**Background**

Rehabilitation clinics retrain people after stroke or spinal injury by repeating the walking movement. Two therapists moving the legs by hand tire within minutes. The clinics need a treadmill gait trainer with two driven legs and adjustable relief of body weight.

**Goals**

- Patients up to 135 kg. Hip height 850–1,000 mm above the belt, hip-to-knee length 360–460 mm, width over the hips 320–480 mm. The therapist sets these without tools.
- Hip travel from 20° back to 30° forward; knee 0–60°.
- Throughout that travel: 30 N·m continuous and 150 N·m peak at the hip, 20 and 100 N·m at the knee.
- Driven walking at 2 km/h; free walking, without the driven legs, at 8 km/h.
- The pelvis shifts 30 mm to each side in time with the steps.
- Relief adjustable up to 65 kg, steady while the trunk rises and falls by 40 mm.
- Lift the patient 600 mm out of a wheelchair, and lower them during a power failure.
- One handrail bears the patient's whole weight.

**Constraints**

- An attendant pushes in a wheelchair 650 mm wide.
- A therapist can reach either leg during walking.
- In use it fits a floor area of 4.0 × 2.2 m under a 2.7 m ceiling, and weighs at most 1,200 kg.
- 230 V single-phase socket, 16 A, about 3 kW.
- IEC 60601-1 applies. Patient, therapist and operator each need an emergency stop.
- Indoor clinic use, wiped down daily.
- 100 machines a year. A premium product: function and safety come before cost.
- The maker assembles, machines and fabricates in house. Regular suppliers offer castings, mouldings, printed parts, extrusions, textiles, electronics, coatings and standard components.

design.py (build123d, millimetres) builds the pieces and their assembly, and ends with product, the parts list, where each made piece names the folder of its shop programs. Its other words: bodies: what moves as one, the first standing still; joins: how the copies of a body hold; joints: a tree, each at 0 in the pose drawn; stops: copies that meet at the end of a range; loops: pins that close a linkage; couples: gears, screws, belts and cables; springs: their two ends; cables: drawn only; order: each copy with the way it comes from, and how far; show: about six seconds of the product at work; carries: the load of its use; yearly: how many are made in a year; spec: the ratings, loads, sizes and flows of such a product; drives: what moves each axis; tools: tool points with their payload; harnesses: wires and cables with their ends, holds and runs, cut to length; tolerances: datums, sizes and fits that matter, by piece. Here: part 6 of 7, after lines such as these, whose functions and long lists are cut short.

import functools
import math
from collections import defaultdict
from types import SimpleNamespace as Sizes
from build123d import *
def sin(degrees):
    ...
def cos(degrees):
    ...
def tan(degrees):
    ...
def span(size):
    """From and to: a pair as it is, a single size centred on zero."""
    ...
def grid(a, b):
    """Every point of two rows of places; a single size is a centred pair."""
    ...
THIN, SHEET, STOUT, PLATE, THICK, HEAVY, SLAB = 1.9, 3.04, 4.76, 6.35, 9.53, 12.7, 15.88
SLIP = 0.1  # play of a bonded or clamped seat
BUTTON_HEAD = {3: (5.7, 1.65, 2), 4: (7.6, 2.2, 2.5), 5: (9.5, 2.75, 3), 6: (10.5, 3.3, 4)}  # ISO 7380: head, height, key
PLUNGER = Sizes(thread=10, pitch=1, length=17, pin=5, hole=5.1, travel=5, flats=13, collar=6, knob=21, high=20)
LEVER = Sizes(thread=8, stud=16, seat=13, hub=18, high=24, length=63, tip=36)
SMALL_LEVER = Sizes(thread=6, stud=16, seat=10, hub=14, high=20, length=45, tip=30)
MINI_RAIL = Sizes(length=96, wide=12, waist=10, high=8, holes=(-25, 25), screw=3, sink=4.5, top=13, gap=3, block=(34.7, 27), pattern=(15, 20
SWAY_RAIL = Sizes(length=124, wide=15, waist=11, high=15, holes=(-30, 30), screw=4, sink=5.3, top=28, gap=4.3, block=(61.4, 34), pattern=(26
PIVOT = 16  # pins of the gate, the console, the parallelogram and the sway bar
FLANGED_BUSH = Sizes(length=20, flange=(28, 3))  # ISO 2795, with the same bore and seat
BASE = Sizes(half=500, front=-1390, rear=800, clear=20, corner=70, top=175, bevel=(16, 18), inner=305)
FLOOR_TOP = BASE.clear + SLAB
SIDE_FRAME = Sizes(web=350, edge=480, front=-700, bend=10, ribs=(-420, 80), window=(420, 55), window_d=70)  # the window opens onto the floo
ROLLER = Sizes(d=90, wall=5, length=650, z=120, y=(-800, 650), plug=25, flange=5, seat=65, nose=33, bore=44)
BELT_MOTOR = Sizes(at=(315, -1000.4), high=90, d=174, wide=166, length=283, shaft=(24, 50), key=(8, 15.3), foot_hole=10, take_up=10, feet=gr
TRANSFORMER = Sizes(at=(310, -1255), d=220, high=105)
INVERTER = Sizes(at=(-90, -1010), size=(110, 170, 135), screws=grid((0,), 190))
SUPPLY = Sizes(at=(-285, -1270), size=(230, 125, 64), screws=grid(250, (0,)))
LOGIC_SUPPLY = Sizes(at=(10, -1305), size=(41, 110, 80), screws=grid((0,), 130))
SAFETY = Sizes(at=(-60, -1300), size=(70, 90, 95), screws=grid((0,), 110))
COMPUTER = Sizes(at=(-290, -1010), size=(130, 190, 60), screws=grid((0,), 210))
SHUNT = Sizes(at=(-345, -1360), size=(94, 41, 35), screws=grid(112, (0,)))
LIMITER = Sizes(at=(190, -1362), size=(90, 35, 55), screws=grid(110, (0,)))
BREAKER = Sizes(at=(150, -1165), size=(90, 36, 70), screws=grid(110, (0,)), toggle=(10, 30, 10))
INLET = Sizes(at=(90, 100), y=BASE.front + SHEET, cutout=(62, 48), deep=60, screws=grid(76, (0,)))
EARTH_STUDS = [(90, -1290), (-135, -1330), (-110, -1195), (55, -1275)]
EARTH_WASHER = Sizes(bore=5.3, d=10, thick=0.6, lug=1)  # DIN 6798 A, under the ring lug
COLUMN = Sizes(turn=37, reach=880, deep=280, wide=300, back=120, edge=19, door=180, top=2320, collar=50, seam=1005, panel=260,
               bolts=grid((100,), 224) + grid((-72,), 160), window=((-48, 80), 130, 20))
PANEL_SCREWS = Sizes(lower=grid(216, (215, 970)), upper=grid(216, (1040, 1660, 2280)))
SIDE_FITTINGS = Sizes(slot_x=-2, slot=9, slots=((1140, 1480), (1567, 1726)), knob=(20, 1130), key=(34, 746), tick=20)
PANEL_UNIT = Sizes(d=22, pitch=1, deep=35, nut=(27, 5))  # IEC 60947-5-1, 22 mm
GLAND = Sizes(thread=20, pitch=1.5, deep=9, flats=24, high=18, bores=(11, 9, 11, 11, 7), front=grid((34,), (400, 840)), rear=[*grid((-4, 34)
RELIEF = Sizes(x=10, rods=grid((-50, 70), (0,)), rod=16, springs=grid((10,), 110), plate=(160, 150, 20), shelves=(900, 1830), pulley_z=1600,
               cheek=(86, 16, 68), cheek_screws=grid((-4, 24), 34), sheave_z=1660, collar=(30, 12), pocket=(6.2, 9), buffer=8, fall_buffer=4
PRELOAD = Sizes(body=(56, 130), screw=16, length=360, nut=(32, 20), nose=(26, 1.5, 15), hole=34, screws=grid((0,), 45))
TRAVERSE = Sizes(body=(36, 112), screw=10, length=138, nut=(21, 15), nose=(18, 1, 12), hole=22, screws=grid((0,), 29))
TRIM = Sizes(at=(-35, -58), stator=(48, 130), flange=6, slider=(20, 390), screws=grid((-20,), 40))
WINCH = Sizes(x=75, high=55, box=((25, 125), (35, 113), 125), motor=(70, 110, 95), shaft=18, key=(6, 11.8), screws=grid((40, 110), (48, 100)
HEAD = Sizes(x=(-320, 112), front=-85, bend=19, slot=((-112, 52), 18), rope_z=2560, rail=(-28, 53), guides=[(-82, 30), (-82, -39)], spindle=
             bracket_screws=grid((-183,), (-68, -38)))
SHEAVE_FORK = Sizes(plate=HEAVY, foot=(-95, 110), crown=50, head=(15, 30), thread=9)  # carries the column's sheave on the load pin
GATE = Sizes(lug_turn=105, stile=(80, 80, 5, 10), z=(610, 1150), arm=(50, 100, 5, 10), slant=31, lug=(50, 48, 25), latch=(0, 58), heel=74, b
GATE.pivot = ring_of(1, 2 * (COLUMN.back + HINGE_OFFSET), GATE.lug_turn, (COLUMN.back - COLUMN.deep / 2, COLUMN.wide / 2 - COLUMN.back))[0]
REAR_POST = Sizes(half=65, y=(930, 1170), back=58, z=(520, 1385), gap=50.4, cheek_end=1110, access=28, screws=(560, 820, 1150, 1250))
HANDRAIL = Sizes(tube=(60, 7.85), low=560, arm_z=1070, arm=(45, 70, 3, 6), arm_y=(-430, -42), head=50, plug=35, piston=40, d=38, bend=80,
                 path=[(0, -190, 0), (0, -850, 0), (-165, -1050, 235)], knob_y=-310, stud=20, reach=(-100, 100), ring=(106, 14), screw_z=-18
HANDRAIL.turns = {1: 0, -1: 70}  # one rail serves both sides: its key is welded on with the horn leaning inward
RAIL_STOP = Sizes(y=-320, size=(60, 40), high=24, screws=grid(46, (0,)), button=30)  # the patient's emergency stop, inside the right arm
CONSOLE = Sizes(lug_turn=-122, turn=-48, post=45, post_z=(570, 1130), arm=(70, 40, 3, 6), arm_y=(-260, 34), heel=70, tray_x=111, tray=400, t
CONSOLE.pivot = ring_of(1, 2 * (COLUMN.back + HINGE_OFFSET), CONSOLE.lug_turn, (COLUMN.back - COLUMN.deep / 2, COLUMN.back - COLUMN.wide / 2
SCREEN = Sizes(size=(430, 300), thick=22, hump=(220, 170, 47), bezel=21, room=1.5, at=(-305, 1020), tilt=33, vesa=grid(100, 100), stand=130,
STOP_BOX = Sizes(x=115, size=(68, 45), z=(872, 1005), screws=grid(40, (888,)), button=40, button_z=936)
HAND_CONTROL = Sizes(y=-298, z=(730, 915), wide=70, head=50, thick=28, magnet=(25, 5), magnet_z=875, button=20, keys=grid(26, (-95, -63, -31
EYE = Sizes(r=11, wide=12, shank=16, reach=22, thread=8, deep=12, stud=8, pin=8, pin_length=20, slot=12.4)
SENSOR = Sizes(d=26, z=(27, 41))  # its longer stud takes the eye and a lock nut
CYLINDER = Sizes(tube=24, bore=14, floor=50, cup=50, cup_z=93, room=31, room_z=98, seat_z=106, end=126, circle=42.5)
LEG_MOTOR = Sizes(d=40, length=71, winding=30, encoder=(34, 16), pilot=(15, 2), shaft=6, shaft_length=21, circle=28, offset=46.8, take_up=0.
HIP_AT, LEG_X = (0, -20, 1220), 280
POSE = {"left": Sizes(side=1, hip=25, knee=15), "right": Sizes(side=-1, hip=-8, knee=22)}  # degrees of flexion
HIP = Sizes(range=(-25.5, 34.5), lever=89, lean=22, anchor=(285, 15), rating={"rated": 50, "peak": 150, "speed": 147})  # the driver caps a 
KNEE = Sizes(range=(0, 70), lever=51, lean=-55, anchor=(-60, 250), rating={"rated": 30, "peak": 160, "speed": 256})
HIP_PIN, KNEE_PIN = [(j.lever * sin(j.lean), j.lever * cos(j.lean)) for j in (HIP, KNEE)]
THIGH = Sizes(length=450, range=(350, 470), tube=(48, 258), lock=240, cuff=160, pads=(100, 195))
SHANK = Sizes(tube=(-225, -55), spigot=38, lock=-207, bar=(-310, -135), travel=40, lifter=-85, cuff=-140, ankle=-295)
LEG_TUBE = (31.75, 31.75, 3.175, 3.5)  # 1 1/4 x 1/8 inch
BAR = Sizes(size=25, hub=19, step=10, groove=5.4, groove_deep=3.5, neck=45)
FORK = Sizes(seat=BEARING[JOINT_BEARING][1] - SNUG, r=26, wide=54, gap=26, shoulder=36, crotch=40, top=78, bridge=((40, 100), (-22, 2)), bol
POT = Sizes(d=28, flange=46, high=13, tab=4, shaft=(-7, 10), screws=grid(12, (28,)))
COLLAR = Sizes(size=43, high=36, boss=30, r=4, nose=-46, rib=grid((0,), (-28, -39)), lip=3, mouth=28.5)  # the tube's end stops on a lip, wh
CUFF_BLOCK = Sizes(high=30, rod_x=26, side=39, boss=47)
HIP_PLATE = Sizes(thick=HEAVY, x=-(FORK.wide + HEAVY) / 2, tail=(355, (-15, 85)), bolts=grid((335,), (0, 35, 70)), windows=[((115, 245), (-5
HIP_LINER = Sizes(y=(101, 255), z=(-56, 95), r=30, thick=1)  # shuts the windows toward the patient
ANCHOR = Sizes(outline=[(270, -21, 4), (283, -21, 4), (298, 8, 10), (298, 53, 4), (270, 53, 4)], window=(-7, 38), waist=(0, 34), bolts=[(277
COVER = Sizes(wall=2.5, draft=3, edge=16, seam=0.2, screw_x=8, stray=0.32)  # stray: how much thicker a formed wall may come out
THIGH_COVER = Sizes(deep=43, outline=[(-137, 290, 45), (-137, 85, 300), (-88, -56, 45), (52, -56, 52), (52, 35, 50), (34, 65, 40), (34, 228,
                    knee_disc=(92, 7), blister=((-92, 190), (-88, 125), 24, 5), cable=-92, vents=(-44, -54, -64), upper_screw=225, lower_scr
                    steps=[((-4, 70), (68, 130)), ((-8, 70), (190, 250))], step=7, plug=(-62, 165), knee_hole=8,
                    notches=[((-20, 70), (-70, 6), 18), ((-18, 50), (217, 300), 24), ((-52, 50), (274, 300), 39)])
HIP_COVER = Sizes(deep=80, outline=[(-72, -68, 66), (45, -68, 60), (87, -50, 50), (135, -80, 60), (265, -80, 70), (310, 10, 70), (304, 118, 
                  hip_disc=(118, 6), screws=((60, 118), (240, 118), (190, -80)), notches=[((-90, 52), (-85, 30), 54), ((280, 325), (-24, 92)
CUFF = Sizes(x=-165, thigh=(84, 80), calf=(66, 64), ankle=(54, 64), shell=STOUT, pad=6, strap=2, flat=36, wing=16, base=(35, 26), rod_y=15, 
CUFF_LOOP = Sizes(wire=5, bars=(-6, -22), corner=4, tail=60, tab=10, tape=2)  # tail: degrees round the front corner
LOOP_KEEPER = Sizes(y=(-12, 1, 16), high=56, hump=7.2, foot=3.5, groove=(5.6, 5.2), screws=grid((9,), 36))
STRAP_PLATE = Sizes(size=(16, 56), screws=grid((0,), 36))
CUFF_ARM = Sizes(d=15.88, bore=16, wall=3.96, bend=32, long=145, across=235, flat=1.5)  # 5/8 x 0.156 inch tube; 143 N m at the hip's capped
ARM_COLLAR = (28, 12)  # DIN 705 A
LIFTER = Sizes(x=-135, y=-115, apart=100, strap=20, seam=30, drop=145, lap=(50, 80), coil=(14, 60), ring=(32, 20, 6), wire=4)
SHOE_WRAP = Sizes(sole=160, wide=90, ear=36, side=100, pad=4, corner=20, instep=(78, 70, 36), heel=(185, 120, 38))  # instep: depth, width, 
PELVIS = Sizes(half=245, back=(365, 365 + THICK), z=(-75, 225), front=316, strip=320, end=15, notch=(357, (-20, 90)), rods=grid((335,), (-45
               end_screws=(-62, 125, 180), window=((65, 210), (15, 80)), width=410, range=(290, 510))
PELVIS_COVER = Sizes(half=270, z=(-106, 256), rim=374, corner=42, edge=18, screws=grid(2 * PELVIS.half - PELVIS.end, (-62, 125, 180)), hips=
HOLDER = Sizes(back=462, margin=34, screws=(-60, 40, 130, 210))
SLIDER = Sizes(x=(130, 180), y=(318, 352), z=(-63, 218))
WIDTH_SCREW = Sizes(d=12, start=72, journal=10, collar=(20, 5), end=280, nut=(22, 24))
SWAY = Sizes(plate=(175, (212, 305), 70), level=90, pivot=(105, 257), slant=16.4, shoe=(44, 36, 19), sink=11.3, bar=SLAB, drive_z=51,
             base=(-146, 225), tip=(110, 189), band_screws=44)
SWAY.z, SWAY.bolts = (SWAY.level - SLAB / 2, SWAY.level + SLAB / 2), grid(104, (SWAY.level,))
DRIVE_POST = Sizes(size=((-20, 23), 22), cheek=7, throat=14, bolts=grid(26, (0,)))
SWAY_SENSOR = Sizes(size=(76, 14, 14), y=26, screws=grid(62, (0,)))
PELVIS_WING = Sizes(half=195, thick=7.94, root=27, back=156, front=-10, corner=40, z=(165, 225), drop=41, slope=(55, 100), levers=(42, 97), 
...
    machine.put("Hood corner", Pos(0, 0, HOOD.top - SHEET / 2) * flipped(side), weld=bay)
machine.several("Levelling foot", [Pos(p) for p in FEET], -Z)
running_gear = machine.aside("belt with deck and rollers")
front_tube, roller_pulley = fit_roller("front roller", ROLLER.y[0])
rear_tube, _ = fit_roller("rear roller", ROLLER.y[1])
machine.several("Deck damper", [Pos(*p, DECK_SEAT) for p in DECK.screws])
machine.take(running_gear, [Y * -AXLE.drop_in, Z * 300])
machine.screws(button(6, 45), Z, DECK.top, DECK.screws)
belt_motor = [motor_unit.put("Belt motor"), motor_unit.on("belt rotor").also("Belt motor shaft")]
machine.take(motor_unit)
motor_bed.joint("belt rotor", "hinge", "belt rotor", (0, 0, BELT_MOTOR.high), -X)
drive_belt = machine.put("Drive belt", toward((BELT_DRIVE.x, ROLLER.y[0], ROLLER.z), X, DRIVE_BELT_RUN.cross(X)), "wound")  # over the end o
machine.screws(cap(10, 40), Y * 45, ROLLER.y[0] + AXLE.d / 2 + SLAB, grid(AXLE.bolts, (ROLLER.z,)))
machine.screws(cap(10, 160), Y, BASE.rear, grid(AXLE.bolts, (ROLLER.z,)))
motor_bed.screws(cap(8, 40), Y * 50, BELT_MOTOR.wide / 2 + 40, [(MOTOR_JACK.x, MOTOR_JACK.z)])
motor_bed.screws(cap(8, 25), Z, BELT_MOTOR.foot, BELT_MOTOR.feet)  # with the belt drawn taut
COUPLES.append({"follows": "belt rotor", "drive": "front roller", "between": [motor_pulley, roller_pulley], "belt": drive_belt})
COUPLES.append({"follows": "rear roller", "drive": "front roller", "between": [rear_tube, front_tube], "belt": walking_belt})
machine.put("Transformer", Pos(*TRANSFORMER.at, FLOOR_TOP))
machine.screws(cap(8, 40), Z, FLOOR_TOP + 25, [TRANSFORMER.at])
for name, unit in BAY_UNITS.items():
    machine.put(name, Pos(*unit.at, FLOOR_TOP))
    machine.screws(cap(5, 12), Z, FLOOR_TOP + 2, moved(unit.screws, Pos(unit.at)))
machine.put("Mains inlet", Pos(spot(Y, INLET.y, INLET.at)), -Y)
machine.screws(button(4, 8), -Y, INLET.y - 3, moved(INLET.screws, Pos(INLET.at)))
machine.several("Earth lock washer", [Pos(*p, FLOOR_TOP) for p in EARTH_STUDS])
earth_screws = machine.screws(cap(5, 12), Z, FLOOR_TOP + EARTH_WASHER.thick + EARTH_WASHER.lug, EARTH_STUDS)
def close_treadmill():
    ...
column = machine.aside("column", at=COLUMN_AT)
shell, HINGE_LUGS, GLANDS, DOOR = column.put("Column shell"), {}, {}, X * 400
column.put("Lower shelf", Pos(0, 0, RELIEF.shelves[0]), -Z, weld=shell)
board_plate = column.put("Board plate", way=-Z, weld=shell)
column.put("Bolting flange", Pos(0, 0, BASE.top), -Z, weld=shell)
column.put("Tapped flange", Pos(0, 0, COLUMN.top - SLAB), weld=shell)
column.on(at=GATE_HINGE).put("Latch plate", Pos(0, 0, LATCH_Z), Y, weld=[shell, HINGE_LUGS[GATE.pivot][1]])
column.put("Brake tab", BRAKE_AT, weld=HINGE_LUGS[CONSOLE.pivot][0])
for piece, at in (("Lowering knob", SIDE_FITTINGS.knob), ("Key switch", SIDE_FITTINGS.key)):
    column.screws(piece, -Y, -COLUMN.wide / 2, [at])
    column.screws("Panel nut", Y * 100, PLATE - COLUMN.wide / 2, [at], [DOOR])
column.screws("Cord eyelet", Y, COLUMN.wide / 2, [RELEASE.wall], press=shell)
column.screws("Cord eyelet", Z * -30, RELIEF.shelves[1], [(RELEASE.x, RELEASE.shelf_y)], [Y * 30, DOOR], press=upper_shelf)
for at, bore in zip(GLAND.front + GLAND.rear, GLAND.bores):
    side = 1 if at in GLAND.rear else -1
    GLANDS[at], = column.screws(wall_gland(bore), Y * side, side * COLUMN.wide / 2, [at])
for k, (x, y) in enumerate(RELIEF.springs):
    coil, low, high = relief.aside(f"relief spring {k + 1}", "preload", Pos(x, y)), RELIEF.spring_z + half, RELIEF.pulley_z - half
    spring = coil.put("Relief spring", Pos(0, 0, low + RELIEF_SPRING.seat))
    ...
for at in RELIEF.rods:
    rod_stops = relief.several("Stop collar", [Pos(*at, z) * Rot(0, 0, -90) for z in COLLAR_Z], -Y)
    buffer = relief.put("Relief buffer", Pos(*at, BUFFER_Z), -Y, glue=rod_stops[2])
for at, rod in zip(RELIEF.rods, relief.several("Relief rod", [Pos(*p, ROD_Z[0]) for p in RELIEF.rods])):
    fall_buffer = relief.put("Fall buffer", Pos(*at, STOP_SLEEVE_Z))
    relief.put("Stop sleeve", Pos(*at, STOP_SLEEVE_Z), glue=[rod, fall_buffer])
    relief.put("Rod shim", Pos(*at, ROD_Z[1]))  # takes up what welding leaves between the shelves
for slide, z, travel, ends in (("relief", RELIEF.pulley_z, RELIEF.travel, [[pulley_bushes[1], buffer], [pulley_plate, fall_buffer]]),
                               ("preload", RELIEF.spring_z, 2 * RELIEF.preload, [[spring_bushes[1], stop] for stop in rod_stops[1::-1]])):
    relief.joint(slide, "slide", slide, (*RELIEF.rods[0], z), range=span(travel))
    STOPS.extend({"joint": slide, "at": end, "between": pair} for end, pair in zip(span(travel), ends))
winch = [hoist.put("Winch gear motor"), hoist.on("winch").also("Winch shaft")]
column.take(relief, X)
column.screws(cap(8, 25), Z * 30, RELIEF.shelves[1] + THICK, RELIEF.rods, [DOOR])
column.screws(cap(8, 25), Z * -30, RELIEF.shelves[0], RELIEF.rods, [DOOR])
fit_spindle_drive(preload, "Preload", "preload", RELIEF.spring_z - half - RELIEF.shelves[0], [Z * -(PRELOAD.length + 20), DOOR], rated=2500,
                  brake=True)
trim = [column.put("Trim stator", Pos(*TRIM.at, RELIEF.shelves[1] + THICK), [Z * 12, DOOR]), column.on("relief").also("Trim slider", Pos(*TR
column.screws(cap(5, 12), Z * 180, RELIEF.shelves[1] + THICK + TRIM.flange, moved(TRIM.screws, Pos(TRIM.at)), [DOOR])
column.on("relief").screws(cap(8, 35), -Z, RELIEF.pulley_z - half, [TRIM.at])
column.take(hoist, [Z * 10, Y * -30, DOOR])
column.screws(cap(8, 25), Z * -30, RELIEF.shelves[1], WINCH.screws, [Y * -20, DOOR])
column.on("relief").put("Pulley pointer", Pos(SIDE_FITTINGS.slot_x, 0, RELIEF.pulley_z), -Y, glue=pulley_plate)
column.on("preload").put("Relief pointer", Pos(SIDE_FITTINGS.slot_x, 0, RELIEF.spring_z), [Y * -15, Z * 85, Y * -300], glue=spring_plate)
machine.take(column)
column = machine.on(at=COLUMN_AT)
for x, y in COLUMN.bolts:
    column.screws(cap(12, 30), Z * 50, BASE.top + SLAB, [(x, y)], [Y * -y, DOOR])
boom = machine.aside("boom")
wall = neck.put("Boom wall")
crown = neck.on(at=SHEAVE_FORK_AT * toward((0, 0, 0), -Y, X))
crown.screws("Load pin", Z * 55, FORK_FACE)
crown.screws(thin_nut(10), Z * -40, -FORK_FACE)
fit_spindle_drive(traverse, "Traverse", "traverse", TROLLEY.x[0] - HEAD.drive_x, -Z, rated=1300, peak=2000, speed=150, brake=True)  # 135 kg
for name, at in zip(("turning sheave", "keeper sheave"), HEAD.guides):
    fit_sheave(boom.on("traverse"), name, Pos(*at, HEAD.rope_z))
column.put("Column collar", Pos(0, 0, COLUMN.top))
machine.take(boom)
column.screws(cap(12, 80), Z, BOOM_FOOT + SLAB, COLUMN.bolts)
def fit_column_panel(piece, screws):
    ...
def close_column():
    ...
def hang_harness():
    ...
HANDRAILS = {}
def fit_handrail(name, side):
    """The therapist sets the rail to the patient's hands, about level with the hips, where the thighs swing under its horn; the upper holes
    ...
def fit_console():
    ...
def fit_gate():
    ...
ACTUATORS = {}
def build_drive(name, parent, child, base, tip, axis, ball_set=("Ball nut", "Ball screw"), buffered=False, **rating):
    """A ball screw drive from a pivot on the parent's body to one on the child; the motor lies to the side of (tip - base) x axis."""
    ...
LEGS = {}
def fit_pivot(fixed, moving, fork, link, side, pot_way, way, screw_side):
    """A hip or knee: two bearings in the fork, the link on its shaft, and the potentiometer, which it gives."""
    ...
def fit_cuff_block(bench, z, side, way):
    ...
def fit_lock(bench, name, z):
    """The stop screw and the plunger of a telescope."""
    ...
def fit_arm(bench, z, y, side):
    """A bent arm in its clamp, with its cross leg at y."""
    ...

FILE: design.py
def fit_cuff(bench, name, kind, size, z, side):
    back = size[0] + CUFF.shell + MINI_RAIL.top
    fit_arm(bench, z, back + CUFF.rod_y, side)
    unit = bench.aside(name, at=Pos(side * CUFF.x, 0, z))
    unit.put("Cuff base", Pos(0, back))
    fit_rail(unit.on(at=toward((0, back, 0), -Y, X)), "Cuff", MINI_RAIL, name, name)
    cuff, outside = unit.on(name, flipped(side)), size[0] + CUFF.shell + CUFF.strap
    shell = cuff.put(f"{kind} cuff", way=-Y)
    cuff.screws(button(3, 8), -Y, size[0], CUFF_SCREWS)
    cuff.put(f"{kind} cuff lining", way=-Y, glue=shell)
    inner = cuff.on(at=flipped(-1) * Pos(size[0] + CUFF.shell, 0))
    loop = inner.put("Wide cuff loop" if size is CUFF.thigh else "Cuff loop", toward((CUFF_LOOP.wire / 2, CUFF_LOOP.bars[0], 0), -Y, Z), X)
    inner.put("Loop keeper", way=X)
    inner.screws(button(4, 8), X, LOOP_KEEPER.foot, LOOP_KEEPER.screws)
    cuff.put(f"{kind} cuff tape", sew=cuff.put(f"{kind} cuff strap", way="threaded", tie=loop))
    cuff.put("Strap plate", Pos(outside, 0), X)
    cuff.screws(button(4, 8), X, outside + THIN, STRAP_PLATE.screws)
    bench.take(unit, X * -side)
    for x in span(CUFF.levers):
        fit_lever(bench, (side * CUFF.x + x, back + CUFF.rod_y + CUFF_ARM.d / 2, z), Y, -Z)


def fit_lifter(shank, side):
    arm = fit_arm(shank, SHANK.lifter, LIFTER.y, side)
    hang = shank.on(at=Pos(side * LIFTER.x, LIFTER.y, SHANK.lifter))
    reach = LIFTER.coil[1] / 2 + LIFTER.ring[1]
    springs = hang.several("Lifter spring", [Pos(x, LIFTER_Y, -LIFTER.drop - reach) for x in span(LIFTER.apart)], -Y)
    buckles = hang.several("Ladder buckle", [Pos(x, 0, -LIFTER.drop / 3) for x in span(LIFTER.apart)], -Y)
    for x, spring, buckle in zip(span(LIFTER.apart), springs, buckles):
        hang.put("Lifter strap", Pos(x, 0), "threaded", tie=[arm, spring], sew=buckle)  # looped and buckled, not knotted
    foot = hang.on(at=Pos(0, LIFTER_Y, -LIFTER.drop - 2 * reach))
    sling = foot.put("Foot sling", way=-Z, sew=[foot.put("Sling strap", facing(-end) * Pos(LIFTER.apart / 2, 0), "threaded", tie=spring) for end, spring in zip(SIDES, springs)])
    foot.put("Instep strap", way=-Y, sew=sling)
    foot.put("Heel strap", Pos(0, 0, -SHOE_WRAP.heel[1]), Y, sew=sling)
    tip = shank.on(at=toward((side * (CUFF_BLOCK.rod_x - CUFF_ARM.across + ARM_COLLAR[1] / 2), LIFTER.y, SHANK.lifter), X * -side, Z))
    tip.put("Arm collar")
    tip.screws(grub(6, 6), X * 30, CUFF_ARM.d / 2 + 6)


def fit_drive_pins(parent, child, anchor, pin):
    for bench, at in ((parent, anchor), (child, pin)):
        bench.screws("Drive pin", X, -EYE.slot / 2, [at])
        bench.screws(thin_nut(6), -X, -BAR.size / 2, [at])


def cover_place(x, side):
    return toward((x, 0, 0), X * side, Y * side)


def build_leg(name):
    pose = POSE[name]
    side, out = pose.side, X * pose.side
    swing, bend = Rot(-pose.hip, 0, 0), Rot(pose.knee, 0, 0)
    hip = Bench(f"{name} leg", Pos(HIP_AT) * Pos(side * LEG_X, 0), f"{name} hip side")
    upper = hip.on(f"{name} upper thigh", swing)
    thigh = upper.aside(f"{name} lower leg", f"{name} thigh", Pos(0, 0, -THIGH.length))
    shank = thigh.on(f"{name} shank", bend)
    ankle = shank.on(f"{name} lower shank")

    # Thigh, knee and shank
    fork = thigh.put("Knee fork")
    thigh_tube = tube = thigh.put("Thigh tube", glue=fork)
    thigh.screws(grub(6, 6), Y, LEG_TUBE[1] / 2 + 6, [(0, (THIGH.tube[0] + FORK.top) / 2)])
    fit_cuff_block(thigh, THIGH.cuff, side, Z)
    thigh.put("Thigh collar", Pos(0, 0, THIGH.lock), glue=tube)
    thigh.several("Cover pad", [Pos(0, 0, z) for z in THIGH.pads], Y, glue=tube)
    head, knee_pot = fit_pivot(thigh, shank, fork, "Shank head", side, Z, -Z, 1)
    tube = shank.put("Shank tube", way=-Z, glue=head)
    shank.screws(button(5, 16), X, LEG_TUBE[0] / 2, [(0, SHANK.tube[1] - SHANK.spigot / 4)])
    for z in (SHANK.lifter, SHANK.cuff):
        fit_cuff_block(shank, z, side, -Z)
    shank.put("Shank collar", Pos(0, 0, SHANK.lock), -Z, glue=tube)
    shank_bar = ankle.put("Shank bar", toward((0, 0, 0), Z, out), -Z)
    shank_stop, shank_pin = fit_lock(shank, f"{name} shank", SHANK.lock)
    thigh.take(build_drive(f"{name} knee", thigh, shank.body, (0, *KNEE.anchor), (bend * Pos(0, *KNEE_PIN)).position, X,
                           ball_set=("Knee ball nut", "Knee ball screw"), buffered=True, **KNEE.rating), -Y)
    fit_drive_pins(thigh, shank, KNEE.anchor, KNEE_PIN)
    rib = thigh.put("Cover rib", way=-Y)
    thigh.screws(cap(4, 10), Z, THIGH_COVER.rib_top + SHEET, COLLAR.rib)
    grommet = thigh.put("Cable sleeve", Pos(0, THIGH_COVER.cable, THIGH_COVER.rib_top), press=rib)

    # Hip
    plate = hip.put("Hip plate", Pos(side * HIP_PLATE.x, 0))
    hip.put("Hip liner", Pos(side * (HIP_PLATE.x - (HIP_PLATE.thick + HIP_LINER.thick) / 2), 0), -out, glue=plate)
    joint = hip.aside(f"{name} hip joint")
    thigh_bar, hip_pot = fit_pivot(joint, joint.on(upper.body, swing), hip_fork := joint.put("Hip fork"), "Thigh bar", side, Y, -Y, -1)
    joint.take(build_drive(f"{name} hip", hip, upper.body, (0, *HIP.anchor), (swing * Pos(0, *HIP_PIN)).position, -X, **HIP.rating))
    joint.put("Drive anchor", way=Y)
    fit_drive_pins(joint, joint.on(upper.body, swing), HIP.anchor, HIP_PIN)
    hip.take(joint, out)
    hip.screws(cap(8, 65), out, side * FORK.wide / 2, FORK.bolts)
    hip.screws(cap(6, 65), out, side * FORK.wide / 2, ANCHOR.bolts)
    upper.take(thigh, -Z)
    thigh, shank, ankle = (Bench(hip.name, b.frame, b.body, hip.steps) for b in (thigh, shank, ankle))
    thigh_stop, thigh_pin = fit_lock(thigh, f"{name} thigh", THIGH.lock)

    # Covers, cuffs and foot lifter
    for which, s in (("outer", side), ("inner", -side)):
        thigh.put(f"{name.capitalize()} {which} thigh cover", cover_place(s * COVER.seam, s), X * s)
    thigh.screws("White plug", out, side * (THIGH_COVER.deep + COVER.seam + COVER.stray), [THIGH_COVER.plug], press=f"{name.capitalize()} outer thigh cover-1")
    sunk = (COVER.screw_x - BUTTON_HEAD[4][0] / 2) * tan(COVER.draft) - COVER.stray
    for at, way in thigh_cover_screws():
        normal = Vector(0, way.X, way.Y)
        thigh.several(button(4, 8), [toward(spot(X, x, tuple(at - way * sunk)), normal) for x in span(2 * COVER.screw_x)], normal)
    hip.put(f"{name.capitalize()} hip cover", cover_place(side * (HIP_PLATE.x - HIP_PLATE.thick / 2), side), out)
    for y, z in HIP_COVER.screws:
        way = math.copysign(1, z)
        hip.screws(button(4, 10), Z * way, z + way * COVER.stray / 4, [(side * HIP_PLATE.x, y)])
    fit_cuff(thigh, f"{name} thigh cuff", "Thigh", CUFF.thigh, THIGH.cuff, side)
    fit_cuff(shank, f"{name} calf cuff", "Calf", CUFF.calf, SHANK.cuff, side)
    fit_cuff(ankle, f"{name} ankle cuff", "Ankle", CUFF.ankle, SHANK.ankle, side)
    fit_lifter(shank, side)

    hip.joint(f"{name} hip", "hinge", upper.body, axis=-X, range=[a - pose.hip for a in HIP.range])
    thigh.joint(f"{name} knee", "hinge", shank.body, axis=X, range=[a - pose.knee for a in KNEE.range])
    for link, parent, child, z, travel, stop, pin, bar in (
            ("thigh", upper, thigh, THIGH.lock - THIGH.length, [v - THIGH.length for v in THIGH.range], thigh_stop, thigh_pin, thigh_bar),
            ("shank", shank, ankle, SHANK.lock, span(2 * SHANK.travel), shank_stop, shank_pin, shank_bar)):
        parent.joint(f"{name} {link} length", "slide", child.body, (0, 0, z), -Z, range=travel, after={f"{name} {link} lock": PLUNGER.travel}, holds_by=[pin, bar])
        STOPS.extend({"joint": f"{name} {link} length", "at": end, "between": [stop, bar]} for end in travel)
    LEGS[name] = Sizes(hip=hip, thigh=thigh, plate=plate, fork=hip_fork, tube=thigh_tube, rib=rib, grommet=grommet, hip_pot=hip_pot, knee_pot=knee_pot, last=thigh_stop)
    return hip


def buckle_place(side):
    return Pos(side * (PELVIS_WING.half + PELVIS_WING.thick), 0, PELVIS_BELT.z) * flipped(side)


def fit_pelvis_belt():
    """It straps the patient into the holder, and is unbuckled at both ends before anything is set or swung."""
    belt = machine.aside("pelvis belt", "pelvis belt", Pos(HIP_AT))
    webbing_belt = belt.put("Pelvis belt", Pos(0, 0, PELVIS_BELT.z))
    belt.several("Buckle tongue", [buckle_place(side) for side in SIDES], Y, sew=webbing_belt)
    machine.take(belt, -Y)
    belt.on("left wing", buckle_place(1)).joint("pelvis belt", "slide", belt.body, (PELVIS_BELT.socket[0] / 2, 0, 0), -Y, range=[0, PELVIS_BELT.clear], loose=True)


def build_sway(pelvis):
    sway = pelvis.aside("sway module")
    sway.put("Sway plate")
    sensor = sway.on(at=SWAY_SENSOR_AT)
    sensor.put("Sway sensor")
    sensor.screws(cap(4, 20), Z, SWAY_SENSOR.size[2], SWAY_SENSOR.screws)
    bar = sway.on("sway bar")
    for name, side in (("pelvis shift", 1), ("pelvis follower", -1)):
        rail = sway.on(at=sway_rail_place(side))
        fit_rail(rail, "Sway", SWAY_RAIL, name, name)
        rail.on(name).put("Sway shoe", Pos(0, 0, SWAY_RAIL.top))
        rail.on(name).screws(cap(4, 12), Z, SWAY_RAIL.top + SWAY.shoe[2] - SWAY.sink, grid(*SWAY_RAIL.pattern))
    del JOINTS[-1]["range"]
    bushed = bar.aside("bushed sway bar", at=Pos(0, 0, SWAY_BAR_Z))
    bushed.several("Flanged bush", [Pos(side * SWAY.pivot[0], SWAY.pivot[1]) for side in SIDES], -Z, press=bushed.put("Sway bar"))
    sway.take(bushed)
    for name, side in (("pelvis shift", 1), ("pelvis follower", -1)):
        sway.on(name).screws(shoulder(PIVOT, FLANGED_BUSH.length), Z, SWAY_SHOE_TOP, [(side * SWAY.pivot[0], SWAY.pivot[1])])
    sway.on("pelvis shift").joint("pelvis turn", "hinge", bar.body, (*SWAY.pivot, SWAY_BAR_Z + SWAY.bar / 2))
    bar.loop("pelvis follower", (-SWAY.pivot[0], SWAY.pivot[1], SWAY_BAR_Z + SWAY.bar / 2), Z)
    sway.take(build_drive("sway", sway, bar.body, (*SWAY.base, SWAY.drive_z), (*SWAY.tip, SWAY.drive_z), -Z, joint="pelvis shift", rated=500, peak=2800, speed=200), -Z)
    for bench, piece, pins, top in ((sway, "Short drive post", (SWAY.base, SWAY.tip), SWAY.z[1]), (bar, "Long drive post", (SWAY.tip, SWAY.base), SWAY_BAR_Z + SWAY.bar)):
        post = bench.on(at=drive_post_place(*pins))
        post.put(piece, way=X)
        post.screws(cap(8, 30), Z, top - SWAY.drive_z, DRIVE_POST.bolts)
        post.screws("Drive pin", -Z, EYE.slot / 2)
    holder, w = bar.aside("pelvis holder"), PELVIS_WING
    band = holder.put("Pelvis band")
    for name, pose in POSE.items():
        side, wing = pose.side, holder.on(f"{name} wing")
        plate = wing.put(f"{name.capitalize()} pelvis wing", way=-Y)
        levers = [fit_lever(wing, (side * x, PELVIS_BAND.y + THICK - LEVER.stud, WING_LEVER_Z), Y, Z) for x in w.levers]
        socket = wing.on(at=buckle_place(side))
        socket.put("Buckle socket", way=X)
        socket.screws(button(4, 10), X, PELVIS_BELT.tab[0], PELVIS_BELT.screws)
        wing.put("Pelvis pad", Pos(side * (w.half - w.pad[0] / 2), 0), -Y, glue=plate)
        holder.joint(wing.body, "slide", wing.body, (side * w.levers[0], PELVIS_BAND.y, WING_LEVER_Z), X * side, range=w.travel, holds_by=[levers[0], band])
        STOPS.extend({"joint": wing.body, "at": at, "between": [lever, band]} for at, lever in zip(w.travel, levers))
    sway.take(holder, -Y)
    bar.screws(cap(8, 25), -Y, PELVIS_BAND.y, BAND_SCREWS)
    return sway


def fit_back_pad(pelvis):
    top, (y, _) = PELVIS.z[1], BACK_PAD.post
    rest = pelvis.aside("back pad")
    rest.put("Frame strip", Pos(0, 0, top))
    rest.put("Back pad post", Pos(-CUFF_BLOCK.rod_x, y, top + PLATE))
    rest.screws(cap(8, 25), -Z, top, [(-CUFF_BLOCK.rod_x, y)])
    rest.put("Cuff block", Pos(-CUFF_BLOCK.rod_x, y, BACK_PAD.z))
    fit_lever(rest, (-CUFF_BLOCK.rod_x - LEG_TUBE[0] / 2, y, BACK_PAD.z), -X, -Z, SMALL_LEVER)
    cushion = rest.aside("back cushion", at=Pos(0, 0, BACK_PAD.z))
    plate = cushion.put("Back pad plate", Pos(0, BACK_PAD.y[1]))
    cushion.put("Back pad rod", Pos(0, BACK_PAD.y[1] + SHEET), Y, weld=plate)
    cushion.put("Back cushion", way=-Y, glue=plate)
    rest.take(cushion, -Y)
    fit_lever(rest, (CUFF_ARM.d / 2, y, BACK_PAD.z), X, -Z)
    pelvis.take(rest)


def build_pelvis():
    p = PELVIS
    pelvis = Bench("orthosis", Pos(HIP_AT), "pelvis")
    pelvis.put("Back plate")
    for side, hand in ((1, "Left"), (-1, "Right")):
        pelvis.put(f"{hand} holder plate", Pos(side * CHEEK_X, 0), Y)
    pelvis.screws(cap(5, 20), -Y, p.back[0], grid(2 * CHEEK_X, HOLDER.screws))
    guide = pelvis.aside("width guide")
    for name, pose in POSE.items():
        side, out = pose.side, X * pose.side
        unit = guide.aside(f"{name} slider", f"{name} hip side")
        slider = unit.put("Hip slider", Pos(0, p.spindle[0]) * facing(side))
        unit.several("Bronze bush", [toward((side * sum(SLIDER.x) / 2, *at), out) for at in p.rods], -out, press=slider)
        nut = unit.put("Width nut", toward((side * SLIDER.x[0], *p.spindle), out), -out, press=slider)
        screw = unit.on(f"{name} handwheel").also("Width spindle", toward((0, *p.spindle), out))
        guide.take(unit, out)
        if side > 0:
            guide.several("Pelvis rod", [toward((p.end - p.half, *at), X) for at in p.rods], -X)
        end = guide.put("Frame end", Pos(side * END_X, 0), out)
        guide.screws(cap(8, 30), out, side * p.half, p.rods)
        wheel = guide.on(f"{name} handwheel", toward((side * (p.half + SLIP), *p.spindle), out, Y * side))
        wheel.put("Handwheel")
        wheel.screws(grub(6, 8), Y * -30, -(WIDTH_SCREW.journal - SLIP / 2) / 2 - 8, [(0, 6)])
        travel = [(v - p.width) / 2 for v in p.range]
        pelvis.joint(f"{name} width", "slide", unit.body, (side * sum(SLIDER.x) / 2, *p.rods[0]), out, range=travel, holds_by=[screw, nut])
        pelvis.joint(wheel.body, "hinge", wheel.body, (side * END_X, *p.spindle), out)
        COUPLES.append({"follows": wheel.body, "drive": f"{name} width", "ratio": -120, "between": [screw, nut], "unit": True})
        STOPS.extend({"joint": f"{name} width", "at": at, "between": [slider, stop]} for at, stop in zip(travel, ("Sway plate-1", end)))
    pelvis.take(guide, -Y)
    pelvis.screws(cap(6, 20), Y, p.back[1], grid(2 * END_X, p.end_screws))
    pelvis.put("Frame strip", Pos(0, 0, p.z[0] - PLATE), -Z)
    fit_back_pad(pelvis)
    for z, way in zip(p.z, (-1, 1)):
        pelvis.screws(button(5, 16), Z * way, z + way * PLATE, grid(2 * END_X, p.strip_screws))
    pelvis.put("Pelvis cover", PELVIS_COVER_AT, -Y)
    pelvis.screws(button(4, 10), -Y, p.front - COVER.wall - COVER.stray, PELVIS_COVER.screws)
    pelvis.take(build_sway(pelvis), -Y)
    pelvis.screws(cap(8, 25), Y, p.back[1], SWAY.bolts)
    for name, pose in POSE.items():
        pelvis.take(build_leg(name), X * pose.side)
        pelvis.on(f"{name} hip side").screws(cap(10, 30), X * pose.side, pose.side * (HIP_PLATE_INSIDE + HIP_PLATE.thick), HIP_PLATE.bolts)
    return pelvis


def fit_board(bench, piece, s):
    """A board on spacers, over the bench's xy plane."""
    bench.several("Board spacer", [Pos(p) for p in s.holes])
    return bench.put(piece, Pos(0, 0, SPACER)), bench.screws(cap(3, 16), Z, SPACER + BOARD, s.holes)


main_board, main_board_screws = fit_board(column.on(at=toward((MAIN_BOARD.plate_x, 0, MAIN_BOARD.z), X, Y)), "Main board", MAIN_BOARD)
close_treadmill()
fit_gate()
orthosis = build_pelvis()
LEG_BOARDS, DRIVER_BOXES = {}, {}
for name, pose in POSE.items():
    box = orthosis.on(at=toward((pose.side * DRIVER_BOX.at[0], PELVIS.back[1], DRIVER_BOX.at[1]), Y, -X))
    LEG_BOARDS[name], _ = fit_board(box, "Leg board", LEG_BOARD)
    DRIVER_BOXES[name] = box.put("Driver box")
    box.screws(cap(4, 50), Z, DRIVER_BOX.deep, DRIVER_BOX.screws)
machine.take(orthosis, -Y)
holder_pins = machine.on("pelvis", Pos(HIP_AT)).screws(shoulder(PIVOT, 60), X, -REAR_POST.gap / 2, HOLDER_PINS)
machine.on("pelvis", Pos(HIP_AT)).screws(thin_nut(12), X * -40, -REAR_POST.gap / 2 - THICK, HOLDER_PINS)
console_pin = fit_console()
close_column()
for name, pose in POSE.items():
    fit_handrail(f"{name} handrail", pose.side)
fit_column_panel("Lower column panel", PANEL_SCREWS.lower)  # once the last lead is plugged into the main board
hang_harness()
fit_pelvis_belt()


# ---------------------------------------------------------------- Wiring
HARNESSES = []
COLOURS = "white brown green yellow grey pink blue red black violet orange turquoise".split()  # DIN 47100
MAINS = {"L": "brown", "N": "blue", "PE": "green-yellow"}


def amps(net):
    return AMPS.get(net.rstrip("123"), 0.05)

class Loom:
    """A wiring harness. Its places are given in the frame, and on the body, of a bench."""

    def __init__(self, name, after):
        self.ends, self.holds, self.runs, self.wires, self.cables, self.nets = {}, {}, [], [], [], {}
        HARNESSES.append({"name": name, "after": after, "ends": self.ends, "holds": self.holds, "runs": self.runs, "wires": self.wires, "cables": self.cables})

    def socket(self, board, name, **more):
        sockets = SOCKETS[board.rpartition("-")[0]]
        self.nets[key := f"x{len(self.ends) + 1}"] = sockets[name]
        self.ends[key] = {"board": board, "ref": f"J{list(sockets).index(name) + 1}", "keyed": f"label '{name}'", **more}
        return key

    def end(self, bench, on, by, at, out, **more):
        self.ends[key := f"x{len(self.ends) + 1}"] = {"on": on, "by": by, "at": bench.point(*at), "out": bench.way(out), **more}
        return key

    def grip(self, bench, by, at, along, how="by", **more):
        self.holds[key := f"h{len(self.holds) + 1}"] = {how: by, "at": bench.point(*at), "along": bench.way(along), **more}
        return key

    def tie(self, bench, on, at, normal, along, d, before, way=None, **more):
        """A tie round a bundle of diameter d, on a mount that is stuck on before another copy or group goes in."""
        steps = STEPS[before]
        mount = Bench(bench.name, bench.frame, bench.body, steps).put("Tie mount", toward(at, normal, along), way or normal * 30, glue=on)
        steps.insert(next(k for k, step in enumerate(steps) if before in step.get("put", ())), steps.pop())
        return self.grip(bench, mount, Vector(*at) + normal * (TIE_MOUNT.high + d / 2), along, "tie", **more)

    def gland(self, side, place):
        return self.grip(column, GLANDS[place], (place[0], side * (COLUMN.wide / 2 + GLAND.deep / 2), place[1]), Y)

    def run(self, *via, **more):
        self.runs.append({"via": list(via), **more})

    def cable(self, kind, d, plug, end, power=""):
        """One core to each pin; power: the section of those that carry an ampere or more."""
        cores = [[net if net == far else f"{net}>{far}", str(pin), str(pin), colour + power * (amps(net) >= 1), amps(net)]
                 for pin, (net, far, colour) in enumerate(zip(self.nets[plug], self.nets.get(end, self.nets[plug]), COLOURS), 1)]
        self.cables.append({"kind": f"{len(cores)}x{kind}", "d": d, "from": plug, "to": end, "cores": cores})

    def strands(self, plug, end, first, count):
        for k, net in enumerate(self.nets[plug][first:first + count], 1):
            self.wires.append([net, f"{plug}.{first + k}", f"{end}.{k}", f"AWG{20 if amps(net) > 1 else 26} flex {COLOURS[first + k - 1]}", amps(net)])

    def screened(self, plug, end, first, count, far=0):
        """A sensor's own thin cable, whose screen goes to its GND pin at the board."""
        cores = [[net, str(first + k), str(far + k), COLOURS[k - 1], amps(net)] for k, net in enumerate(self.nets[plug][first:first + count], 1)]
        self.cables.append({"kind": f"{count}x0.05 screened robot cable", "d": 2, "from": plug, "to": end, "cores": cores})


def on_unit(unit, u, v, z):
    """A place on a unit in the drive bay; u and v run from -1 to 1 across it."""
    return unit.at[0] + u * unit.size[0] / 2, unit.at[1] + v * unit.size[1] / 2, FLOOR_TOP + z


def wire_mains():
    def mains_pair(start, first, end, tag, load):
        w.wires += [[net + tag, f"{start}.{first + k}", f"{end}.{k}", f"2.5 mm2 600 V {MAINS[net]}", load] for k, net in enumerate("LN", 1)]

    def earthed(k, on, by, at, out, length):
        end = w.end(machine, on, by, at, out, row=list(Z.cross(out)), pitch=10)
        w.run(end, length, ring := w.end(machine, earth_screws[k], "ring M5", (*EARTH_STUDS[k], FLOOR_TOP + EARTH_WASHER.thick), Y, row=[0, 0, 1]))
        w.wires.append(["PE", f"{end}.3", f"{ring}.1", f"2.5 mm2 600 V {MAINS['PE']}"])
        return end

    def contacts(at, out, on="Safety contactor-1"):
        return w.end(machine, on, "ferrule", at, out, row=list(X if out.Z else Z.cross(out)), pitch=10)

    def winding(y):
        return w.end(machine, "Transformer-1", "ferrule", (TRANSFORMER.at[0] - TRANSFORMER.d / 2 - 12, TRANSFORMER.at[1] + y, FLOOR_TOP + 58), -X, row=[0, 1, 0], pitch=8)

    w = Loom("Mains", earth_screws[-1])
    inlet = earthed(0, "Mains inlet-1", "spade 6.3", spot(Y, INLET.y + INLET.deep, INLET.at), Y, 100)
    w.run(inlet, 125, end := contacts(on_unit(LIMITER, -0.6, 0, LIMITER.size[2]), Z, "Inrush limiter-1"))
    mains_pair(inlet, 0, end, "", 14)

    w = Loom("Primary", earth_screws[-1])
    w.run(start := contacts(on_unit(LIMITER, -0.75, 1, 25), Y, "Inrush limiter-1"), 95, end := winding(-20))
    mains_pair(start, 0, end, "P", 14)

    w = Loom("Secondary", earth_screws[-1])
    w.run(start := winding(22), 90, end := contacts(on_unit(BREAKER, -0.5, -1, 45), -Y, "Circuit breaker-1"))
    mains_pair(start, 0, end, "S", 13)

    w = Loom("Isolated mains", earth_screws[-1])
    secondary = w.end(machine, "Circuit breaker-1", "ferrule", on_unit(BREAKER, -1, 0, 20), -X, row=[0, 1, 0], pitch=5.5)
    w.run(secondary, 60, hold := w.tie(machine, floor, (45, -1170, FLOOR_TOP), Z, X, 11, "Transformer-1"))
    for k, (end, load, length) in enumerate(((earthed(3, "Logic supply-1", "ferrule", on_unit(LOGIC_SUPPLY, 0, 1, 20), Y, 90), 1, 105),
                                             (contacts(on_unit(SAFETY, 0.5, 1, 25), Y), 8, 145),
                                             (earthed(2, "Inverter-1", "ferrule", on_unit(INVERTER, 0.6, -1, 35), -Y, 115), 9, 150))):
        w.run(hold, length, end)
        mains_pair(secondary, 2 * k, end, "1", load)

    w = Loom("Switched mains", earth_screws[-1])
    w.run(start := contacts(on_unit(SAFETY, -1, -0.3, 70), -X), 125, end := earthed(1, "Power supply-1", "ferrule", on_unit(SUPPLY, 1, 0.65, 35), X, 115))
    mains_pair(start, 0, end, "2", 8)

    w = Loom("Shunt", earth_screws[-1])
    start, end = (w.end(machine, on, "ferrule", on_unit(unit, -1, v, 20), -X, row=[0, 1, 0], pitch=8) for on, unit, v in (("Power supply-1", SUPPLY, -0.3), ("Shunt regulator-1", SHUNT, 0)))
    w.run(start, 120, end)
    w.wires += [[net, f"{start}.{k}", f"{end}.{3 - k}", f"AWG12 {colour}", 6] for k, (net, colour) in enumerate((("+48V", "red"), ("GND", "black")), 1)]

    w = Loom("Belt motor", earth_screws[-1])
    start = w.end(machine, "Inverter-1", "pluggable 5.08 4", on_unit(INVERTER, 1, -0.8, BELT_MOTOR.high), X, row=[0, 1, 0])
    end = w.end(motor_bed, belt_motor[0], "lead", (BELT_MOTOR.box_x, 30 - BELT_MOTOR.reach, BELT_MOTOR.high), -X)
    w.run(start, 175, end)
    cores = [[net, str(k), str(k), colour, 6 * (k < 4)] for k, (net, colour) in enumerate(zip(("U", "V", "W", "PE"), ("brown", "black", "grey", MAINS["PE"])), 1)]
    w.cables.append({"kind": "4x1.5 screened cable 600 V", "d": 9, "from": start, "to": end, "cores": cores})


def window_tie(w, flange, y, end, inward, d):
    """Holds a bundle clear of the cut edges of the window in a flange at one end of the column."""
    at = (COLUMN.window[0][0], y, end + inward * TIE_MOUNT.size / 2)
    return w.tie(column, flange, at, X, Z, d, "@relief unit", [X * 30, Z * (100 * inward), DOOR])


def wire_trunk():
    """From the drive bay along the right side frame to the main board."""
    w, b = Loom("Trunk", main_board_screws[-1]), MAIN_BOARD
    x, from_the_side = -400, [Z * 30, X * -300]
    through_the_plinth = [Z * 30, COLUMN_AT.position - Vector(x, 260), Z * 300]
    ties = [w.tie(machine, floor, (x, y, FLOOR_TOP), Z, Y, 19, "Transformer-1", way) for y, way in ((-1015, Z), (-620, from_the_side), (-120, from_the_side), (260, through_the_plinth))]
    ties.append(w.tie(column, floor, (65, -30, FLOOR_TOP), Z, X, 19, "@column", Z))
    ties.append(window_tie(w, "Bolting flange-1", -30, BASE.top, 1, 19))
    ties.append(w.tie(column, board_plate, (b.plate_x, -30, b.z - b.plate / 2 + 15), X, Z, 19, "@relief unit", DOOR))
    window = [[-SIDE_FRAME.window[0], y, SIDE_FRAME.window[1]] for y in SIDE_FRAME.ribs]
    w.run(ties[0], 405, [x - 25, ROLLER.y[0] + 20, FLOOR_TOP + 15], ties[1], 503, window[0], ties[2], 383, window[1], ties[3], 370, ties[4], 186, ties[5], 117, ties[6], cover="ties")
    w.run(across := w.tie(machine, floor, (-215, -1185, FLOOR_TOP), Z, X, 10, "Transformer-1"), 285, ties[0])
    for name, kind, d, on, by, at, out, hold, lengths in (
            ("supply A", "3.3 cable", 9, "Power supply-1", "ferrule", on_unit(SUPPLY, -1, 0.7, 20), -X, ties[0], (260, 205)),
            ("supply B", "3.3 cable", 9, "Power supply-1", "ferrule", on_unit(SUPPLY, -1, 0.7, 48), -X, ties[0], (270, 195)),
            ("logic", "0.5 cable", 5, "Logic supply-1", "ferrule", on_unit(LOGIC_SUPPLY, 0, 1, 62), Y, across, (275, 125)),
            ("safety", "0.25 cable", 6.5, "Safety contactor-1", "pluggable 3.81 10", on_unit(SAFETY, -0.2, 1, 78), Y, across, (205, 175)),
            ("computer", "0.34 screened twisted pair cable", 5.5, "Control computer-1", "pluggable 3.81 4", on_unit(COMPUTER, -0.4, -1, 30), -Y, ties[0], (230, 225)),
            ("inverter", "0.25 screened twisted pair cable", 5.5, "Inverter-1", "pluggable 3.81 6", on_unit(INVERTER, -0.6, -1, 35), -Y, ties[0], (390, 235))):
        plug, end = w.socket(main_board, name), w.end(machine, on, by, at, out, row=list(out.cross(Z)))
        w.run(end, lengths[0], hold)
        w.run(ties[-1], lengths[1], plug)
        w.cable(kind, d, plug, end)


def wire_console():
    shelf = machine.on("console", CONSOLE_AT * Pos(CONSOLE.tray_x, 0))
    back, low, high = CONSOLE.tray_y[1], *GLAND.front
    w = Loom("Console", console_pin)
    gland, hold = w.gland(-1, low), w.tie(shelf, "Tray lid-1", (45, back, CONSOLE.tray_z[0] + 25), Y, Z, 10, "Stop box-1")
    w.run(gland, 790, column.point(20, -250, 290), shelf.point(60, back + 12, 500), hold, cover="braid")
    for name, kind, length, end in (
            ("screen", "0.34 screened twisted pair cable", 270, w.end(shelf.on(at=SCREEN_AT), "Screen case-1", "M12 4", (76, SCREEN.hump[1] / 2, -35), Y)),
            ("stop", "0.25 cable", 120, w.end(shelf, "Stop box-1", "lead", (STOP_BOX.x - STOP_BOX.size[0] / 2, back + 25, STOP_BOX.button_z), -X))):
        w.run(plug := w.socket(main_board, name, fitted_in_place=True), 175, gland)
        w.run(hold, length, end)
        w.cable(kind, 5, plug, end)

    w = Loom("Hand control", console_pin)
    at = Vector((CONSOLE.tray + HAND_CONTROL.thick) / 2, HAND_CONTROL.y, HAND_CONTROL.z[0])
    plug, end = w.socket(main_board, "hand control", fitted_in_place=True), w.end(shelf, "Hand control-1", "lead", at, -Z)
    w.run(plug, 455, w.gland(-1, high), 1620, column.point(high[0], -225, 760), column.point(high[0] + 30, -260, 200), shelf.point(at.X, at.Y, 200), end)
    w.cable("0.25 white twisted pair cable", 8, plug, end)


def wire_handrail():
    """From the patient's stop along the right handrail's arm, and in a hanging loop into the column."""
    h, rail, place = HANDRAIL, HANDRAILS[-1], GLAND.rear[-1]
    w, top = Loom("Rail stop", rail.last), rail.bench
    plug = w.socket(main_board, "rail stop", fitted_in_place=True)
    end = w.end(top, "Rail stop box-1", "lead", (h.arm[0] / 2 + 7, RAIL_STOP.y + RAIL_STOP.size[0] / 2, -10), Y)
    front, rear = (w.tie(top, rail.arm, (side * h.arm[0] / 2, y, -10), X * side, Y, 6, rail.knob) for side, y in ((1, RAIL_STOP.y + 70), (-1, -85)))
    w.run(plug, 395, w.gland(1, place), 970, [-505, 650, 620], [-490, 700, 540], [-470, 760, 640], [-475, 765, 1030], [-478, 685, 1095], rear, 215, top.point(0, -168, -52), front, 40, end)
    w.cable("0.25 cable", 6, plug, end)


def wire_column():
    w, back, side = Loom("Hoist", main_board_screws[-1]), PLATE - COLUMN.deep / 2, PLATE - COLUMN.wide / 2
    ties = [w.tie(column, shell, (back, 0, z), X, Z, 15, "@relief unit", DOOR) for z in (800, 1150, 1500, 1800)]
    ties.append(w.tie(column, shell, (back, 0, 2020), X, Z, 10, "@relief unit", DOOR))
    ties += [w.tie(column, wall, (x, side, 2540), Y, X, 9, "@trolley", [Y * 20, Z * 300]) for x in (120, 450)]
    top = window_tie(w, "Tapped flange-1", -35, COLUMN.top, -1, 10)
    w.run(ties[0], 355, ties[1], 355, ties[2], 305, ties[3], 225, ties[4], 313, column.point(-90, -10, 2220), top, 330, column.point(15, -70, 2440), ties[5], cover="ties")
    w.run(ties[5], 340, ties[6])
    shelf_top = RELIEF.shelves[1] + THICK
    for name, d, hold, lengths, bench, on, at, out in (
            ("preload", 6, ties[0], (255, 140), column, "Preload motor-1", (RELIEF.x - PRELOAD.body[0] / 2, 0, RELIEF.shelves[0] - 45), -X),
            ("winch", 7, ties[3], (280, 210), column, winch[0], (WINCH.box[0][0] - 50, sum(WINCH.box[1]) / 2 - WINCH.motor[0] / 2, shelf_top + WINCH.motor[2]), -Y),
            ("trim", 6, ties[3], (255, 165), column, trim[0], (TRIM.at[0] - TRIM.stator[0] / 2, TRIM.at[1], shelf_top + 70), -X),
            ("load pin", 4, ties[5], (240, 230), crown, "Load pin-1", (0, 0, FORK_FACE + SHEAVE_FORK.head[1]), Z),
            ("traverse", 6, ties[6], (265, 265), machine, "Traverse motor-1", (HEAD.drive_x - 70, HEAD.spindle[0] + TRAVERSE.body[0] / 2, HEAD.spindle[1]), Y)):
        plug, end = w.socket(main_board, name), w.end(bench, on, "lead", at, out)
        w.run(plug, lengths[0], ties[0])
        w.run(hold, lengths[1], end)
        w.cable("0.25 screened cable", d, plug, end, " 0.75 mm2")

    w = Loom("Switches", main_board_screws[-1])
    low, high = (w.tie(column, shell, (RELIEF.wire_hole[0], side, z), Y, Z, 3, "@relief unit", [Y * 100, DOOR]) for z in (SIDE_FITTINGS.key[1] - 80, SIDE_FITTINGS.knob[1] - 80))
    w.run(plug := w.socket(main_board, "switches"), 265, low, 400, column.point(*RELIEF.wire_hole, RELIEF.shelves[0]), high, cover="sleeve")
    for first, count, hold, length, on, at in ((0, 4, low, 110, "Key switch-1", SIDE_FITTINGS.key), (4, 2, high, 125, "Lowering knob-1", SIDE_FITTINGS.knob)):
        w.run(hold, length, end := w.end(column, on, "ferrule", spot(Y, PANEL_UNIT.deep - COLUMN.wide / 2, at), Y, row=[0, 0, 1], pitch=5))
        w.strands(plug, end, first, count)


def wire_gate():
    """Two feeds: out of the column, under the gate's arm, up the rear post, and in a loop to the pelvis frame."""
    w, gate, pelvis = Loom("Orthosis feed", holder_pins[-1]), machine.on("gate"), machine.on("pelvis", Pos(HIP_AT))
    ties = [w.tie(gate.on(at=GATE_AT), "Gate arm-1", (x, 0, GATE.z[0]), -Z, X, 15, "@post front") for x in (170, 490)]
    ties.append(w.tie(gate, "Post shell-1", (-REAR_POST.half, REAR_POST.y[0] + 20, 820), -X, Y, 15, "@post front"))
    w.run(ties[0], 323, ties[1], 365, [-100, 985, 610], [-85, 1010, 770], ties[2], cover="ties")
    for (name, pose), place, length in zip(POSE.items(), GLAND.rear, (215, 240)):
        side, plate = pose.side, f"{name.capitalize()} holder plate-1"
        start, end = w.socket(main_board, name, fitted_in_place=True), w.socket(LEG_BOARDS[name], "feed")
        hold = w.tie(pelvis, plate, (side * (CHEEK_X + THICK / 2), PELVIS.back[1] + 16, -125), X * side, Z, 10, "@width guide")
        w.run(start, length, w.gland(1, place), 520, column.point(place[0] - 50, 280, 430), ties[0])
        w.run(ties[2], 920, [side * 30 - 40, 700, 680], [side * 45, 440, 800], hold, 255, end)
        w.cable("0.75 grey screened twisted pair robot cable", 10, start, end)


def wire_drive(w, plug, drive, *ways):
    """The leads of a drive's motor with its encoder and of its force sensor; each way: the run up to it, where it is met and the way out."""
    unit, ends = ACTUATORS[drive], []
    for on, (via, at, out) in zip((unit.motor, unit.sensor), ways):
        ends.append(w.end(unit.bench, on, "lead", at, out))
        w.run(*via, ends[-1], cover="grey sleeve")
    w.strands(plug, ends[0], 0, 2)
    w.screened(plug, ends[0], 2, 4, far=2)
    w.screened(plug, ends[1], 6, 3)


MOTOR_TAIL, SENSOR_MIDDLE = CYLINDER.end - LEG_MOTOR.length - LEG_MOTOR.encoder[1], sum(SENSOR.z) / 2


def wire_leg(name):
    """Along the hip plate, out at the front of the hip cover, and in a bow into the thigh cover."""
    leg, side, pelvis = LEGS[name], POSE[name].side, machine.on("pelvis", Pos(HIP_AT))
    w, hip, thigh, out, late = Loom(f"{name.capitalize()} leg", leg.last), leg.hip, leg.thigh, X * side, {"after": DRIVER_BOXES[name]}
    plugs = [w.socket(LEG_BOARDS[name], axis, fitted_in_place=True, **late) for axis in ("hip", "knee")]
    top = w.tie(pelvis, "Back plate-1", (side * 150, PELVIS.back[1], -20), Y, Z, 7, "@width guide", **late)
    rear, low, high, over, front = (w.tie(hip, leg.plate, (-side * FORK.wide / 2, y, z), out, Vector(0, -cos(a), sin(a)), d, f"@{name} hip joint")
                                    for y, z, a, d in ((228, -63, 25, 7), (105, -35, 75, 7), (70, 24, 15, 5), (8, 39, -5, 5), (-45, 21, -6, 5)))
    under = w.tie(hip, leg.fork, (side * 17, 74, FORK.bridge[1][0]), -Z, Y, 3, leg.last)
    sleeve_in = w.grip(thigh, leg.grommet, (0, THIGH_COVER.cable, THIGH_COVER.rib_top + (GROMMET.high - GROMMET.below) / 2), Z)
    knee = w.tie(thigh, leg.tube, (side * LEG_TUBE[0] / 2, 0, 110), out, Z, 3, leg.rib)
    for plug in plugs:
        w.run(plug, 140, top, cover="grey sleeve")
    w.run(top, 450, pelvis.point(side * 200, 370, -210), rear, 140, low, 80, hip.point(-side * 18, 104, 5), high, 65, over, 56, front,
          258, thigh.point(0, THIGH_COVER.cable - 30, THIGH.length - 40), sleeve_in, cover="grey sleeve")
    wire_drive(w, plugs[0], f"{name} hip", ((rear, 110), (-side * LEG_MOTOR.encoder[0] / 2, LEG_MOTOR.offset, MOTOR_TAIL + 8), -out),
               ((rear, 170, hip.point(side * 28, 215, -40)), (-side * SENSOR.d / 2, 0, SENSOR_MIDDLE), -out))
    wire_drive(w, plugs[1], f"{name} knee", ((sleeve_in, 85), (0, LEG_MOTOR.offset + 8, MOTOR_TAIL), -Z), ((sleeve_in, 77), (0, SENSOR.d / 2, SENSOR_MIDDLE), Y))
    for plug, bench, pot, way, via in (
            (plugs[0], hip, leg.hip_pot, (Y - Z).normalized(), (rear, 172, hip.point(-side * 20, 125, -45), under, 76)),
            (plugs[1], thigh, leg.knee_pot, Z, (sleeve_in, 210, thigh.point(side * 28, -70, 200), thigh.point(side * 31, -32, 145), knee, 100))):
        w.run(*via, end := w.end(bench, pot, "lead", out * (FORK.wide / 2 + POT.high - 4) + way * POT.d / 2, way), cover="grey sleeve")
        w.screened(plug, end, 9, 3)


def wire_sway():
    w, pelvis = Loom("Sway", DRIVER_BOXES["right"]), machine.on("pelvis", Pos(HIP_AT))
    plug, top = w.socket(LEG_BOARDS["right"], "sway"), w.tie(pelvis, "Back plate-1", (-110, PELVIS.back[1], -20), Y, Z, 5, "@width guide")
    under = w.tie(pelvis, "Back plate-1", (-110, PELVIS.back[1], PELVIS.z[0] + 12), Y, Z, 5, "@width guide")
    plate = w.tie(pelvis, "Sway plate-1", (-150, SWAY.plate[1][1] - 14, SWAY.z[0]), -Z, X, 5, "@pelvis holder")
    w.run(plug, 140, top, 44, under, 345, pelvis.point(-110, 345, -128), pelvis.point(-112, 298, -85), plate, cover="grey sleeve")
    wire_drive(w, plug, "sway", ((plate, 75), (0, LEG_MOTOR.offset + 8, MOTOR_TAIL), -Z), ((plate, 85), (0, SENSOR.d / 2, SENSOR_MIDDLE), Y))
    long, _, high = SWAY_SENSOR.size
    w.run(plate, 155, pelvis.point(-85, SWAY.plate[1][1] + 4, SWAY.level), end := w.end(pelvis.on(at=SWAY_SENSOR_AT), "Sway sensor-1", "lead", (long / 2, 0, high / 2), X))
    w.screened(plug, end, 9, 3)


for wire in (wire_mains, wire_trunk, wire_console, wire_handrail, wire_column, wire_gate, wire_sway):
    wire()
for name in POSE:
    wire_leg(name)


def gait(strides, seconds):
    """Walking: hip and knee flexion at each eighth of a stride, the pelvis swaying over the standing leg; the relief gives the rope that the trolley takes."""
    hip, knee, stride = (25, 19, 6, -7, -18, -8, 16, 29), (4, 16, 10, 5, 12, 42, 62, 28), 1000
    steps = []
    for k in range(1, 8 * strides + 1):
        rise = -round(cos(90 * k))
        move = {"front roller": round(k * stride / 8 * 360 / (math.pi * ROLLER.d)), "lift": 1.2 * rise, "relief": round(9 * sin(45 * k)) - 4 * rise, "winch": -20 * rise,
                "pelvis shift": round(16 * sin(45 * k), 1), "traverse": round(25 * sin(45 * k), 1)}
        for (name, pose), phase in zip(POSE.items(), (k % 8, (k + 4) % 8)):
            move.update({f"{name} hip": hip[phase] - pose.hip, f"{name} knee": knee[phase] - pose.knee})
        steps.append({"move": move, "seconds": seconds / 8, "steady": True})
    return steps


def rooted(joints, body="frame"):
    """The joints, each after the one that carries it."""
    return [found for joint in joints if joint["on"] == body for found in (joint, *rooted(joints, joint["moves"]))]


def copies(name, piece):
    return [place * piece for place in PLACES[name]]


if __name__ == "__main__":
    assembly = Compound(children=[
        *copies("Floor plate", make_floor_plate()),  # Floor plate
        *copies("Left side frame", make_left_side_frame()),  # Left side frame
        *copies("Frame rib", make_frame_rib()),  # Frame rib
        *copies("Handrail post", make_handrail_post()),  # Handrail post
        *copies("End rib", make_end_rib()),  # End rib
        *copies("Axle bracket", make_axle_bracket()),  # Axle bracket
        *copies("Right side frame", make_right_side_frame()),  # Right side frame
        *copies("Deck post", make_deck_post()),  # Deck post
        *copies("Jack lug", make_jack_lug()),  # Jack lug
        *copies("Ramp bar", make_ramp_bar()),  # Ramp bar
        *copies("Plinth wall", make_plinth_wall()),  # Plinth wall
        *copies("Plinth top", make_plinth_top()),  # Plinth top
        *copies("Bay front", make_bay_front()),  # Bay front
        *copies("Left bay wall", make_left_bay_wall()),  # Left bay wall
        *copies("Hood ledge", make_hood_ledge()),  # Hood ledge
        *copies("Hood corner", make_hood_corner()),  # Hood corner
        *copies("Right bay wall", make_right_bay_wall()),  # Right bay wall
        *copies("Levelling foot", make_levelling_foot()),  # Levelling foot
        *copies("Walking belt", make_walking_belt()),  # Walking belt
        *copies("Running deck", make_running_deck()),  # Running deck
        *copies("Deck facing", make_deck_facing()),  # Deck facing
        *copies("Roller tube", make_roller_tube()),  # Roller tube
        *copies("Driving hub", make_driving_hub()),  # Driving hub
        *copies("Roller hub", make_roller_hub()),  # Roller hub
        *copies("Outer ring 6205", make_outer_ring(6205)),  # Outer ring 6205
        *copies("Inner ring 6205", make_inner_ring(6205)),  # Inner ring 6205
        *copies("Roller pulley", make_roller_pulley()),  # Roller pulley
        *copies("Roller axle", make_roller_axle()),  # Roller axle
        *copies("Deck damper", make_deck_damper()),  # Deck damper
